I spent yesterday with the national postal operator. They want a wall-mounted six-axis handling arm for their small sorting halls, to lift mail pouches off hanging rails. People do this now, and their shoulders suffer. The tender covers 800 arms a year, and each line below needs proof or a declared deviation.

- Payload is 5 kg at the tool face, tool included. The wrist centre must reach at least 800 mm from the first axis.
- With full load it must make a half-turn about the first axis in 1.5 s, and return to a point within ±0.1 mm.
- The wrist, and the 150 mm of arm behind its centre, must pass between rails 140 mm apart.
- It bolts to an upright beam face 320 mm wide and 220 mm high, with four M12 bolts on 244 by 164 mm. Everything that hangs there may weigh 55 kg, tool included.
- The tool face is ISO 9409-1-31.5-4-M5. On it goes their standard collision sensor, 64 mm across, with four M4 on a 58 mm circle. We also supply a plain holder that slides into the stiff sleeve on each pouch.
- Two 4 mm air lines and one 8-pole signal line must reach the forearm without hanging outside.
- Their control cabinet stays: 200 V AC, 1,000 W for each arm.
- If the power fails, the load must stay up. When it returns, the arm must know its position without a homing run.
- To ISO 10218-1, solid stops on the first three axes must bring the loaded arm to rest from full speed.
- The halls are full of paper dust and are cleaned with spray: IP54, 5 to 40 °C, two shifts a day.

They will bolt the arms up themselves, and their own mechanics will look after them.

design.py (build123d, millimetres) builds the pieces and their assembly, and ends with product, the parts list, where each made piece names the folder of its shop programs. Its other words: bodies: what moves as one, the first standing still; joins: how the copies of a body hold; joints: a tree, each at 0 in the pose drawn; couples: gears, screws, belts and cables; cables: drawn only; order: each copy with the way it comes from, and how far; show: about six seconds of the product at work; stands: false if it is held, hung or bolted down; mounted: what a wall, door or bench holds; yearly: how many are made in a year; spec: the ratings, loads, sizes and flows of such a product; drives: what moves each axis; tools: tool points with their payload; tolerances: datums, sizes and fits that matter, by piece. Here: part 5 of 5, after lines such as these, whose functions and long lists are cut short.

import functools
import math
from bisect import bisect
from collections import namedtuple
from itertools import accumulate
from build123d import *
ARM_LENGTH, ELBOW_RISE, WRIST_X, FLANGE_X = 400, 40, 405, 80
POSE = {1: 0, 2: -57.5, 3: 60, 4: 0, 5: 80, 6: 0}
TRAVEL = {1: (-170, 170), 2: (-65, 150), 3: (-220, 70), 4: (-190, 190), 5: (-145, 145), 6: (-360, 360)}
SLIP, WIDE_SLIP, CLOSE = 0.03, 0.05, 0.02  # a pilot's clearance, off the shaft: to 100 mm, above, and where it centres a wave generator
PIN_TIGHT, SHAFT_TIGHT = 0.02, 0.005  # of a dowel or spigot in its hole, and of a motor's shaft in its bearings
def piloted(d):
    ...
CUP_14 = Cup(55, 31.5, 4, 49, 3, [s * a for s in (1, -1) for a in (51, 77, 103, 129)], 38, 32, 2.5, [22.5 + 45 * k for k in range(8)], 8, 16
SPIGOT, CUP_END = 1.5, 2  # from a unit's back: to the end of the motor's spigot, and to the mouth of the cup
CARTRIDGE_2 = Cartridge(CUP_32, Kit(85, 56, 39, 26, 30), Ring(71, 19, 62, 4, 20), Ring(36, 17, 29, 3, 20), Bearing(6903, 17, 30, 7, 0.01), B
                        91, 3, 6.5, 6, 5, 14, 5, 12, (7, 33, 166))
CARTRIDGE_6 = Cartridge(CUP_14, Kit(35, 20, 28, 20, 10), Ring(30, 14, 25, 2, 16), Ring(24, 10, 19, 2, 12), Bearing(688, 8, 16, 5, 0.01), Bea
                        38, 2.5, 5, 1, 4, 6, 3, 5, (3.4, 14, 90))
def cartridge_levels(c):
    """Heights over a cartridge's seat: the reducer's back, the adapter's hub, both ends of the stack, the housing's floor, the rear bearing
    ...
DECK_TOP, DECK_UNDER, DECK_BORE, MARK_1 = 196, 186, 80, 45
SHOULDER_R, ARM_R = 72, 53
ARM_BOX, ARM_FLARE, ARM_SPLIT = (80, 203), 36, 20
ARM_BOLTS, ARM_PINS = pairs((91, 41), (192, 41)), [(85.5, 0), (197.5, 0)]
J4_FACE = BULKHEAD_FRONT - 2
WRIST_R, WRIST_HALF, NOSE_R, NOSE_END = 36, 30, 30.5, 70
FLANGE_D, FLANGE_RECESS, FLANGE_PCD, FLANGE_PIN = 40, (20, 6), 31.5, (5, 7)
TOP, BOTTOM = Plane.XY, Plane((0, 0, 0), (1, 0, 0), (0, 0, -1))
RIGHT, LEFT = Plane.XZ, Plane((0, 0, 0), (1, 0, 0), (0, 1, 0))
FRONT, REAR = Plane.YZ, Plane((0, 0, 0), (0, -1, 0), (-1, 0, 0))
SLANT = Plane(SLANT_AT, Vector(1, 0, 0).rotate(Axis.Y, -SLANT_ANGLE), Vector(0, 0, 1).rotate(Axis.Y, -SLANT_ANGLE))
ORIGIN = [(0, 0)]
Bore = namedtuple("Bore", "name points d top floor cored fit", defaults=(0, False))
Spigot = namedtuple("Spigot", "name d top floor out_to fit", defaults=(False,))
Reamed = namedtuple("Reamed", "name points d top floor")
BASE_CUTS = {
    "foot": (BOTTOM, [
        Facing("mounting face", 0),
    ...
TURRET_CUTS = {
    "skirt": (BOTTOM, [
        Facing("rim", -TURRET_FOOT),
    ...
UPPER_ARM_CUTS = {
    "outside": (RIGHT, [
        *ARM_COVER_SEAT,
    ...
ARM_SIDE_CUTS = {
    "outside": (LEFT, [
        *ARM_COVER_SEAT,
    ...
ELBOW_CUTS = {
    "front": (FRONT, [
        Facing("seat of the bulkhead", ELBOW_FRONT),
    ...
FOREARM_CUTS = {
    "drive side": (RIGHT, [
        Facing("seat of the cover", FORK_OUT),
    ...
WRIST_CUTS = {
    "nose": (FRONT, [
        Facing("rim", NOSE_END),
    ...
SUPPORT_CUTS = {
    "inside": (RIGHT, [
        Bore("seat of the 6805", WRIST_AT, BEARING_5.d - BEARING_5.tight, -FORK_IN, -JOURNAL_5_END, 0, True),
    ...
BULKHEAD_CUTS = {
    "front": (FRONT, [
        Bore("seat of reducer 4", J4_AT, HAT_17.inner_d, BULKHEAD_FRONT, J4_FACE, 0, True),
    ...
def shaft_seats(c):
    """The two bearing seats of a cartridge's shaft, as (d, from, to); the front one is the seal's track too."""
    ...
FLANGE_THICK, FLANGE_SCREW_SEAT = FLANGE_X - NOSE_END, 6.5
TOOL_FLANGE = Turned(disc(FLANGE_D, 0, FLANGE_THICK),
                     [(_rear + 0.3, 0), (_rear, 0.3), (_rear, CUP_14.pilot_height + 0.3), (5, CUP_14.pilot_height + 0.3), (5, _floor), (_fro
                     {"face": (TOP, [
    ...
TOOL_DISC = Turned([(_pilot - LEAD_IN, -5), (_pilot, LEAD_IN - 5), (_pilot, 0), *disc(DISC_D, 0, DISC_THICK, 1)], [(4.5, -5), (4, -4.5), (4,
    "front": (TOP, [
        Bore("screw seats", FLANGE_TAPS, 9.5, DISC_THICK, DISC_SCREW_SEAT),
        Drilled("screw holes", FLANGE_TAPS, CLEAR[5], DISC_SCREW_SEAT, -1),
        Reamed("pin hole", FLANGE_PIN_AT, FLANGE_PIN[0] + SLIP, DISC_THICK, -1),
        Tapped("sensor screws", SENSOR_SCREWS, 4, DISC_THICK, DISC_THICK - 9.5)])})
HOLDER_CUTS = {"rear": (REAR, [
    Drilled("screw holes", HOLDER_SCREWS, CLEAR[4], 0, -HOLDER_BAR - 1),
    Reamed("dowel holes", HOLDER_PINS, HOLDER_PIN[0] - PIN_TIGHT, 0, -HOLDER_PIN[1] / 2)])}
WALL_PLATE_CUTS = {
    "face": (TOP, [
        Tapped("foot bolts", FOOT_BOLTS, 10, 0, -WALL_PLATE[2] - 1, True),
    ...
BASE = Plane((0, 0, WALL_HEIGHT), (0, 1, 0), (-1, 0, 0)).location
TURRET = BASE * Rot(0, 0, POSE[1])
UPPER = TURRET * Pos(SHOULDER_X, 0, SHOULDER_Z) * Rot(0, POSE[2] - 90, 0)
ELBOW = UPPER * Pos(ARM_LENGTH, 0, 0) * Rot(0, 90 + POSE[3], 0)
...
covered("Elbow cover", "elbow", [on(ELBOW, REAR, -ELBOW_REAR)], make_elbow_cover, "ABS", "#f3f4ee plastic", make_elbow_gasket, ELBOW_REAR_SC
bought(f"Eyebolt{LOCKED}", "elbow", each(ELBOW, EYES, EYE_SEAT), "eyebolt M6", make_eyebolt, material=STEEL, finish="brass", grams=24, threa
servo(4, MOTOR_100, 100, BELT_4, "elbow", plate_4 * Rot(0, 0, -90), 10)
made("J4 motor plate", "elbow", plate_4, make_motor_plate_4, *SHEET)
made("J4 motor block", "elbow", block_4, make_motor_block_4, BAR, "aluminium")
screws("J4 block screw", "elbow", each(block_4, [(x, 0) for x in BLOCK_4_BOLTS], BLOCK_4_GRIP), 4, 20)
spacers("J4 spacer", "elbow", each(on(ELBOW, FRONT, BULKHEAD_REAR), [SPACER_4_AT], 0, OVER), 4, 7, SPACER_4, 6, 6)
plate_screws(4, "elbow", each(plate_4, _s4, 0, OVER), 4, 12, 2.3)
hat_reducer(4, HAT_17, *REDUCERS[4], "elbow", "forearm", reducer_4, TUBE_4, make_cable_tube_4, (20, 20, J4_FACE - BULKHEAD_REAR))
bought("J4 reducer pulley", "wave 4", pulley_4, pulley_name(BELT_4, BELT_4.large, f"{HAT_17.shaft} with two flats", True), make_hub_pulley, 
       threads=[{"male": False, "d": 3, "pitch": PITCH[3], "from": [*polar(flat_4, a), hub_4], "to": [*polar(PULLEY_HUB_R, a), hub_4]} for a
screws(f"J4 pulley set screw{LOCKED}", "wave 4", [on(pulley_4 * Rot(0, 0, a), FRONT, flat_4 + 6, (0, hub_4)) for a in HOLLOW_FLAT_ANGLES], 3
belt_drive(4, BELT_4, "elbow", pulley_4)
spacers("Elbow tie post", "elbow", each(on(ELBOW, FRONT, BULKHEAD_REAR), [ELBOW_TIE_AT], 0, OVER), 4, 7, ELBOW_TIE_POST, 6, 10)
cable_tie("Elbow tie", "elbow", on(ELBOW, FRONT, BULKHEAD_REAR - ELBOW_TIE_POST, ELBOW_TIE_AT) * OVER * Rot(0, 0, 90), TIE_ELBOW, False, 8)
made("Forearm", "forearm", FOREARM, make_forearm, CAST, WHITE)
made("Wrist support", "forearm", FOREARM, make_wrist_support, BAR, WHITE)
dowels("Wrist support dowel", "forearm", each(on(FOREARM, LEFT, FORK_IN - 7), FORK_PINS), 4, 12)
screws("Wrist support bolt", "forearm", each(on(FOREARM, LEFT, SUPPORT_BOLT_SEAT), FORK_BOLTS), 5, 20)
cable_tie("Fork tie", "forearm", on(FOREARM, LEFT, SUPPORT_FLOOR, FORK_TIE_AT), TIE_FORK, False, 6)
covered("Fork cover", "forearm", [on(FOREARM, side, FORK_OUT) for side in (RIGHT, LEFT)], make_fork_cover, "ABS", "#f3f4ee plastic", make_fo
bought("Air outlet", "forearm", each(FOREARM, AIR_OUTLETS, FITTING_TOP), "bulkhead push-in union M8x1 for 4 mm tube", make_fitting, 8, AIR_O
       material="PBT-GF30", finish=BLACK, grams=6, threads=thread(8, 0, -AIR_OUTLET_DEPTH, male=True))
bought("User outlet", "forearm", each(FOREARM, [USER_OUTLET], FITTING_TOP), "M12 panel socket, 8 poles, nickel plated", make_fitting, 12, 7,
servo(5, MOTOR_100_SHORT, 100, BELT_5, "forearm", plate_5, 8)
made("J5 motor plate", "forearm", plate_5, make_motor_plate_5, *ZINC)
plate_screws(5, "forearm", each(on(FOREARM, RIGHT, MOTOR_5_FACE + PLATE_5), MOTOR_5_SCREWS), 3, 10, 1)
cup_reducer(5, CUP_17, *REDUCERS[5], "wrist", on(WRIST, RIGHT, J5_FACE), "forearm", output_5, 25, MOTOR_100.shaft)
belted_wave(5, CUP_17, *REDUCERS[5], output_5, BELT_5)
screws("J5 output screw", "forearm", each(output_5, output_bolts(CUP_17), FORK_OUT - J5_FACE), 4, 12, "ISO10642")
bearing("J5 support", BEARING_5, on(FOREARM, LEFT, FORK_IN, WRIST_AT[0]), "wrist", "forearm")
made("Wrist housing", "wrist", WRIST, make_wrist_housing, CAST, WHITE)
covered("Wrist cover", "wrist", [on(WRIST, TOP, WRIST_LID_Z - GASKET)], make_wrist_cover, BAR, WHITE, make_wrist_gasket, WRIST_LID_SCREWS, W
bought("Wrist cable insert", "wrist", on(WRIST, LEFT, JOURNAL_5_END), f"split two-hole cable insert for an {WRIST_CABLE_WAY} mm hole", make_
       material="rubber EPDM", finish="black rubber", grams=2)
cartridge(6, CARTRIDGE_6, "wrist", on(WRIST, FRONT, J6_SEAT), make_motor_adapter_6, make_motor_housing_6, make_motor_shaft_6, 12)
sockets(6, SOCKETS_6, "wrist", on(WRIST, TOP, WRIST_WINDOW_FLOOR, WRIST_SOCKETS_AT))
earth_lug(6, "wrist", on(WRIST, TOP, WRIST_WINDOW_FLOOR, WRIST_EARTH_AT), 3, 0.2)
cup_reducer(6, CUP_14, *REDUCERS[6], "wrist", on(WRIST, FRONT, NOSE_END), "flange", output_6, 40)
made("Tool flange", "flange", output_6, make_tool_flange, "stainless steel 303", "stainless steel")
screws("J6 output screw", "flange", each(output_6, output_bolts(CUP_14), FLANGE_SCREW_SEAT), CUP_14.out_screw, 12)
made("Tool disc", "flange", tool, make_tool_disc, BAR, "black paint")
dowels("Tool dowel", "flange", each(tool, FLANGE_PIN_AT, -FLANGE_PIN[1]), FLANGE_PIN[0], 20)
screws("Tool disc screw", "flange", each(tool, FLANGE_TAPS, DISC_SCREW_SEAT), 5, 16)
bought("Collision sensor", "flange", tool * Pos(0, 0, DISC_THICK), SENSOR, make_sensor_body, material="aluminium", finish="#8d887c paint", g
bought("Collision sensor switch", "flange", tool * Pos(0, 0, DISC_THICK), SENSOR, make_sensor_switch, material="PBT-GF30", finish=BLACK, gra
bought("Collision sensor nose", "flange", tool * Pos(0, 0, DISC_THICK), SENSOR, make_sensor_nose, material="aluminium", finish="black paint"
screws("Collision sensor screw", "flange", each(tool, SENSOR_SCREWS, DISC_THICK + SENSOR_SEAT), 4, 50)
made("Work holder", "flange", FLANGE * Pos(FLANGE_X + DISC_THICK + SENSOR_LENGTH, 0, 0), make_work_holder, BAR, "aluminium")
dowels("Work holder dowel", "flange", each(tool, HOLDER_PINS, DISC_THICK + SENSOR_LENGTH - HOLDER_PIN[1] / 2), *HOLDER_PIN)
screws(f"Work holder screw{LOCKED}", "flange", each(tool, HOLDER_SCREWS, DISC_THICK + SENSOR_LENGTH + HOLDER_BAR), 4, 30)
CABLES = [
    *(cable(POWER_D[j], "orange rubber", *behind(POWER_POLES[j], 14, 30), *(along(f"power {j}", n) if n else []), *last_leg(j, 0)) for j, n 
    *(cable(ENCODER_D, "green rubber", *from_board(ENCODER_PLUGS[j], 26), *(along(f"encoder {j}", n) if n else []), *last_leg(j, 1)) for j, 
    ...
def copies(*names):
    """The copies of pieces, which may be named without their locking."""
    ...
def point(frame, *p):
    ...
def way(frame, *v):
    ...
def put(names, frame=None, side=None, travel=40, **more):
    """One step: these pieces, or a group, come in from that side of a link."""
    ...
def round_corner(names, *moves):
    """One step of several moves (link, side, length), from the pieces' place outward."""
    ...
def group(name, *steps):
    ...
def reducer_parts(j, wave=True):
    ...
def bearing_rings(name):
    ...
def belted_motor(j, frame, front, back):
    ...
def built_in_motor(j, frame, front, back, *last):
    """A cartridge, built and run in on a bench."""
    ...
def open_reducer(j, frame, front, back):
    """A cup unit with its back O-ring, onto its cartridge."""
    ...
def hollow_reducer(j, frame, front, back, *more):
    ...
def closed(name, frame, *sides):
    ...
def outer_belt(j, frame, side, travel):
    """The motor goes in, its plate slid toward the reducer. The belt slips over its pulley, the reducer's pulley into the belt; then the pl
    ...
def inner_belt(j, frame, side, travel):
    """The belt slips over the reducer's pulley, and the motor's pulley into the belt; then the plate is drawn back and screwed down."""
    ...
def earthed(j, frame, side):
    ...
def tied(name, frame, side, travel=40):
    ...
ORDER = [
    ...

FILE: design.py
    put("J1 motor block", BASE, BOTTOM, 230), put("J1 block screw", BASE, BOTTOM, 230), belted_motor(1, BASE, TOP, BOTTOM), *inner_belt(1, BASE, BOTTOM, 200),
    put("Base tie post", BASE, BOTTOM, 200), *tied("Base", BASE, BOTTOM, 200),
    group("upper arm",
          put("Upper arm"), put("Upper arm dowel", UPPER, LEFT),
          group("elbow", put("Elbow housing"), put(reducer_parts(3), ELBOW, RIGHT, 60), put("J3 spline screw", ELBOW, RIGHT, 60), put("J3 O-ring", ELBOW, RIGHT), put("Eyebolt", ELBOW, TOP, 20),
                put("J3 stop pin", ELBOW, LEFT, 25)),
          put("@elbow", UPPER, LEFT, 130), put("J3 output screw", UPPER, RIGHT),
          belted_motor(3, UPPER, RIGHT, LEFT), *outer_belt(3, UPPER, RIGHT, 160)),
    put("@upper arm", UPPER, RIGHT, 200), put("J2 output screw", UPPER, RIGHT),
    group("upper arm side", put("Upper arm side"), put(bearing_rings("J2 support"), UPPER, RIGHT), put(bearing_rings("J3 support"), UPPER, RIGHT), put("J3 stop buffer", UPPER, RIGHT, 15),
          put("Cable clamp", UPPER, LEFT), put("Cable clamp screw", UPPER, LEFT), put("Upper arm grommet", UPPER, LEFT)),
    put("@upper arm side", UPPER, LEFT, 90), put("Upper arm bolt", UPPER, LEFT, 90),

    group("forearm",
          put("Forearm"), put("Wrist support dowel", FOREARM, LEFT), put(["Air outlet", "User outlet"], FOREARM, TOP, 20),
          group("wrist",
                put("Wrist housing"), built_in_motor(6, WRIST, FRONT, REAR), put("@motor 6", WRIST, FRONT, 110), put("J6 sockets", WRIST, TOP, 20), put("J6 sockets screw", WRIST, TOP, 20), *earthed(6, WRIST, TOP),
                *open_reducer(6, WRIST, FRONT, REAR), put("Tool flange", WRIST, FRONT, 20), put("J6 output screw", WRIST, FRONT, 25),
                put(reducer_parts(5), WRIST, RIGHT), put("J5 spline screw", WRIST, RIGHT), put("J5 O-ring", WRIST, RIGHT)),
          put("@wrist", FOREARM, LEFT, 110), put("J5 output screw", FOREARM, RIGHT),
          group("wrist support", put("Wrist support"), put(bearing_rings("J5 support"), FOREARM, RIGHT, 20), *tied("Fork", FOREARM, LEFT)), put("@wrist support", FOREARM, LEFT), put("Wrist support bolt", FOREARM, LEFT),
          belted_motor(5, FOREARM, RIGHT, LEFT), *outer_belt(5, FOREARM, RIGHT, 120),
          hollow_reducer(4, ELBOW, FRONT, REAR, *(put(screw, ELBOW, side, 15) for screw, side in zip(copies("J4 pulley set screw"), (LEFT, TOP)))), put("@reducer 4", ELBOW, REAR, 60), put("J4 output screw", ELBOW, REAR),
          put("Bulkhead", ELBOW, REAR, 60), put("J4 spline screw", ELBOW, REAR), put(["J4 spacer", "J4 motor block"], ELBOW, REAR), put("J4 block screw", ELBOW, REAR),
          belted_motor(4, ELBOW, FRONT, REAR), *inner_belt(4, ELBOW, REAR, 40),
          put("Elbow tie post", ELBOW, REAR), *tied("Elbow", ELBOW, REAR)),
    put("@forearm", ELBOW, FRONT, 150),
    round_corner(copies("Bulkhead bolt")[::2], (ELBOW, FRONT, 25), (ELBOW, BOTTOM, 110)), round_corner(copies("Bulkhead bolt")[1::2], (ELBOW, FRONT, 25), (ELBOW, TOP, 60)),
    group("bottom", put("Bottom cover"), put("Board spacer", BASE, TOP, 10), put("Encoder board", BASE, TOP, 10), put("Board screw", BASE, TOP, 15)),
    put("@bottom", BASE, BOTTOM), put("Bottom cover screw", BASE, BOTTOM, 20),
    group("connector plate",
          put("Connector plate"), put(["Battery box", "Power connector", "User inlet", "Air inlet"], BASE, REAR), put(["Signal connector", "Signal connector cap"], BASE, REAR), put("Connector screw", BASE, REAR),
          put(["User inlet nut", "Air inlet nut", "Earth stud", "Backup cell"], BASE, FRONT), put("Earth nut", BASE, REAR)),
    put("Connector plate gasket", BASE, REAR), put("@connector plate", BASE, REAR), put("Connector plate screw", BASE, REAR),
    put("Wrist cable insert", WRIST, LEFT, 25), *closed("Wrist cover", WRIST, TOP), *closed("Turret cover", TURRET, SLANT),
    *closed("Arm cover", UPPER, RIGHT, LEFT), *closed("Elbow cover", ELBOW, REAR), *closed("Fork cover", FOREARM, RIGHT, LEFT),
    group("wall plate", put("Wall plate"), put("Foot dowel", BASE, TOP, 25)), put("@wall plate", BASE, BOTTOM),
    round_corner(copies("Foot bolt")[:2], (BASE, TOP, 45), (BASE, RIGHT, 60)), round_corner(copies("Foot bolt")[2:], (BASE, TOP, 45), (BASE, LEFT, 60)),
    put("Tool dowel", FLANGE, FRONT, 20), put("Tool disc", FLANGE, FRONT, 20), put("Tool disc screw", FLANGE, FRONT, 30),
    put(["Collision sensor", "Collision sensor switch", "Collision sensor nose"], FLANGE, FRONT, 10), put("Collision sensor screw", FLANGE, FRONT, 60),
    group("work holder", put("Work holder"), put("Work holder dowel", FLANGE, REAR, 15)), put("@work holder", FLANGE, FRONT, 10), put("Work holder screw", FLANGE, FRONT),
]

# axis: the link that carries it, the link that it turns, where it lies, and the face that it is normal to
AXES = {1: ("base", "turret", BASE * Pos(0, 0, DECK_TOP + 20), TOP), 2: ("turret", "upper arm", UPPER, LEFT), 3: ("upper arm", "elbow", ELBOW, LEFT),
        4: ("elbow", "forearm", FOREARM * Pos(J4_FACE + 15, 0, 0), FRONT), 5: ("forearm", "wrist", WRIST, LEFT), 6: ("wrist", "flange", WRIST * Pos(NOSE_END - 10, 0, 0), FRONT)}
RATIOS = {1: -80, 2: -80, 3: 81, 4: -50, 5: 81, 6: -50}  # one more where the circular spline is the output
# Rated, rounded down: within the reducer's limit for mean torque, and the motor's torque times the ratios, at 70% in a hollow or small reducer and 75% in the others. Peak: within the reducer's.
RATINGS = {1: (150, 304, 300), 2: (140, 304, 300), 3: (63, 137, 300), 4: (16, 34, 460), 5: (16, 29, 460), 6: (9, 18, 740)}  # N m, N m, degrees a second
BELTED = (1, 3, 4, 5)
UNFOLDED = {3: {"axis 2": -POSE[2], "axis 5": -POSE[5]}, **{j: {"axis 3": -90 - POSE[3]} for j in (2, 4, 5, 6)}}  # folded up, the arm stands in its own way
JOINTS, COUPLES = [], []
for j, (parent, child, frame, face) in AXES.items():
    axis = way(frame, *face.z_dir)
    JOINTS.append({"name": f"axis {j}", "type": "hinge", "on": parent, "moves": child, "at": point(frame, 0, 0, 0), "axis": axis, "range": [end - POSE[j] for end in TRAVEL[j]], "after": UNFOLDED.get(j, {})})
    JOINTS.append({"name": f"rotor {j}", "type": "hinge", "on": parent, "moves": f"rotor {j}", "at": point(MOTOR_PLACES[j][2], 0, 0, -20), "axis": axis})
    output = f"J{j} circular spline-1" if RATIOS[j] > 0 else f"J{j} flexspline-1"
    COUPLES.append({"follows": f"wave {j}" if j in BELTED else f"rotor {j}", "drive": f"axis {j}", "ratio": RATIOS[j], "between": [f"J{j} wave generator-1", output], "unit": True})
    if j in BELTED:
        JOINTS.append({"name": f"wave {j}", "type": "hinge", "on": parent, "moves": f"wave {j}", "at": point(ITEMS[f"J{j} wave generator"].places[0], 0, 0, 0), "axis": axis})
        COUPLES.append({"follows": f"rotor {j}", "drive": f"wave {j}", "between": [f"J{j} motor pulley-1", f"J{j} reducer pulley-1"], "belt": f"J{j} belt-1"})

PRESSED = [("Foot dowel", "Wall plate"), ("Upper arm dowel", "Upper arm"), ("Wrist support dowel", "Forearm"), ("J3 stop pin", "Elbow housing"), ("Work holder dowel", "Work holder"),
           ("Wrist cable insert", "Wrist housing"), ("J2 support bearing outer ring", "Upper arm side"), ("J3 support bearing outer ring", "Upper arm side"), ("J5 support bearing outer ring", "Wrist support"),
           *((f"J{j} {name}", f"J{j} motor {seat}") for j in KITS for name, seat in (
               ("motor seal", "adapter"), ("motor pin", "adapter"), ("motor adapter", "housing"), ("front bearing outer ring", "adapter"), ("front bearing inner ring", "shaft"), ("rear bearing inner ring", "shaft")))]
# The support bearings' inner rings float on greased journals: the reducer alone places each fork along its axis, and the cable side slides off for service.
GLUED = [("J1 stop buffer", "Stop dog"), ("J2 front buffer", "Stop dog"), ("J3 stop buffer", "Upper arm side"),
         *((f"J{j} {name}", f"J{j} motor {seat}") for j in KITS for name, seat in (("motor stator", "housing"), ("motor rotor", "shaft"), ("encoder disc", "shaft")))]
# The reducers are greased for life. Machined faces between castings and under the bottom cover get liquid gasket; it is not listed


def held_close(cuts, turned_fits=(), dowels=0.03, seats=0.03):
    """The drawing's tolerances for a piece, with the position zones of its dowel holes and its seats. Reamed holes are H7; other fits are drawn at the middle of their bands. turned_fits: (d, z, band)."""
    bands = {Reamed: {"size": "H7", "position": dowels}, Bore: {"size": "JS7", "position": seats}, Spigot: {"size": "js7", "position": seats}}
    milled = [{"at": point(plane.location, *p, cut.top - 1.5), "d": round(cut.d, 3), **bands[type(cut)]}
              for plane, side in cuts.values() for cut in side if isinstance(cut, Reamed) or getattr(cut, "fit", False) for p in getattr(cut, "points", ORIGIN)]
    return {"general": "ISO 2768-mK", "features": milled + [{"at": [0, 0, z], "d": round(d, 3), "size": band, "position": 0.025} for d, z, band in turned_fits]}


def cartridge_tolerances(j, c):
    z = cartridge_levels(c)
    shield = [(c.unit.recess - CLOSE, z.top + SPIGOT / 2, "js6"), (c.front.d - c.front.tight, z.hub + 2, "JS6"), (c.kit.d + SLIP + PIN_TIGHT, c.flange / 2, "js6")]
    cup = [(c.kit.d + SLIP, 0, "JS6"), (c.rear.d - c.rear.tight, z.floor - 2, "JS6")]
    return {f"J{j} motor adapter": held_close({}, shield), f"J{j} motor housing": held_close({}, cup), f"J{j} motor shaft": held_close({}, [(d, start + 2, "js5") for d, start, _ in shaft_seats(c)])}


TOLERANCES = {
    **{name: held_close(cuts) for name, cuts in (("Wall plate", WALL_PLATE_CUTS), ("Bulkhead", BULKHEAD_CUTS), ("Wrist support", SUPPORT_CUTS), ("Wrist housing", WRIST_CUTS), ("Work holder", HOLDER_CUTS))},
    **{name: held_close(cuts, dowels=0.04, seats=0.04) for name, cuts in (("Turret", TURRET_CUTS), ("Elbow housing", ELBOW_CUTS))},
    "Base": held_close(BASE_CUTS, seats=0.05), "Forearm": held_close(FOREARM_CUTS, seats=0.04),
    # Both halves of the upper arm are measured from their joint face and its two dowels, which keeps each fork's two seats in line.
    **{name: {**held_close(cuts, dowels=0.04, seats=seats), "datums": [[sum(ARM_BOX) / 2, ARM_SPLIT, ARM_R - 4], *([x + 2.5, ARM_SPLIT + into, z] for x, z in ARM_PINS)]}
       for name, cuts, into, seats in (("Upper arm", UPPER_ARM_CUTS, -4, 0.05), ("Upper arm side", ARM_SIDE_CUTS, 4, 0.065))},
    **cartridge_tolerances(2, CARTRIDGE_2), **cartridge_tolerances(6, CARTRIDGE_6),
    "Tool flange": held_close(TOOL_FLANGE.cuts, [(CUP_14.pilot, 1, "H7"), (FLANGE_RECESS[0], FLANGE_THICK - 2, "H7"), (FLANGE_D, FLANGE_THICK / 2, "h8")]),
    "Tool disc": held_close(TOOL_DISC.cuts, [(piloted(FLANGE_RECESS[0]), -2, "js7")])}


def move(seconds, *angles):
    return {"move": {f"axis {j}": angle - POSE[j] for j, angle in zip(AXES, angles)}, "seconds": seconds}


product = {
    "name": "Six-axis industrial robot arm, 5 kg, wall mounted",
    "yearly": 800,
    "pieces": {name: item.entry for name, item in ITEMS.items()},
    "bodies": {body: copies(*(name for name, item in ITEMS.items() if item.body == body)) for body in dict.fromkeys(item.body for item in ITEMS.values())},
    "joins": [[copy, copies(seat)[0], join] for join, held in (("press", PRESSED), ("glue", GLUED)) for name, seat in held for copy in copies(name)] + [["Backup cell-1", "Battery box-1", "clamp"]],
    # The bare arm's ranges. The controller keeps axis 2 within 145 degrees while axis 1 is past 90, clear of the base's rear; and with this tool on, axis 5 within 120
    "joints": JOINTS,
    "couples": COUPLES,
    "drives": [{"joint": f"axis {j}", "by": [f"J{j} motor stator-1", f"J{j} motor rotor-1"], "rated": rated, "peak": peak, "speed": speed, "brake": True} for j, (rated, peak, speed) in RATINGS.items()],
    "tools": [{"on": "Tool flange-1", "at": point(FLANGE, FLANGE_X, 0, 0), "payload_kg": 5}],
    # Rails, all from the controller's cabinet:
    #   motor power, 3 x 200 V AC from one fused amplifier an axis, limited to the reducer's peak: 8 A on axis 1, 9.5 A on axis 2, 5 A on axis 3, 2.5 A on axes 4 to 6; through the power connector and one power cable a motor;
    #   earth, a core in each power cable to the motor's frame (on axes 2 and 6 through a lug beside the sockets), and so to the casting that it is screwed to; and from the connector's earth blade a 2.5 mm2 wire to the plate's stud, and one on to the base;
    #   brakes, 24 V DC, 0.4 A each, from the controller's brake outputs, on a pair in the same cables;
    #   encoders, 5 V DC, 0.6 A in all, through the signal connector and the signal cable to the encoder board and its fuse, and on through one cable to each motor's encoder;
    #   encoder backup, 3.6 V, 0.3 mA, from the backup cell alone, through the board's resistor and diode, so that the encoders warn when it runs low; it is changed with the power on;
    #   user lines, 24 V DC, 1 A, from a socket on the base to the one on the forearm, and from the other to the signal connector. Two air tubes, 6 bar, run beside them.
    # The stop buttons on pendant and cabinet open two contactors ahead of the amplifiers and drop the brake supply.
    # The harness is tied in base, turret, elbow and fork, clamped twice in the upper arm, and gripped in the wrist. Its plugs and the stud's lugs are not drawn
    "cables": CABLES,
    "order": ORDER,
    "show": [move(1, 0, 10, 0, 0, 30, 0), move(1, -30, 45, -45, 90, 120, 90), move(0.5, -15, 45, -45, 90, 105, 90), move(0.5, -30, 45, -45, 90, 120, 90),
             move(1.5, -150, 65, -65, 90, -120, -90), move(0.5, -165, 65, -65, 90, -105, -90), move(0.5, -150, 65, -65, 90, -120, -90), move(1.5, 0, 20, -10, 0, 30, 0), move(1, *POSE.values())],
    "tolerances": TOLERANCES,
    "stands": False,
    "mounted": ["Wall plate-1"],  # its four M12 bolts belong to the cell's beam
    "spec": {"grams": 46400, "volts": 200, "watts": 1000},
}
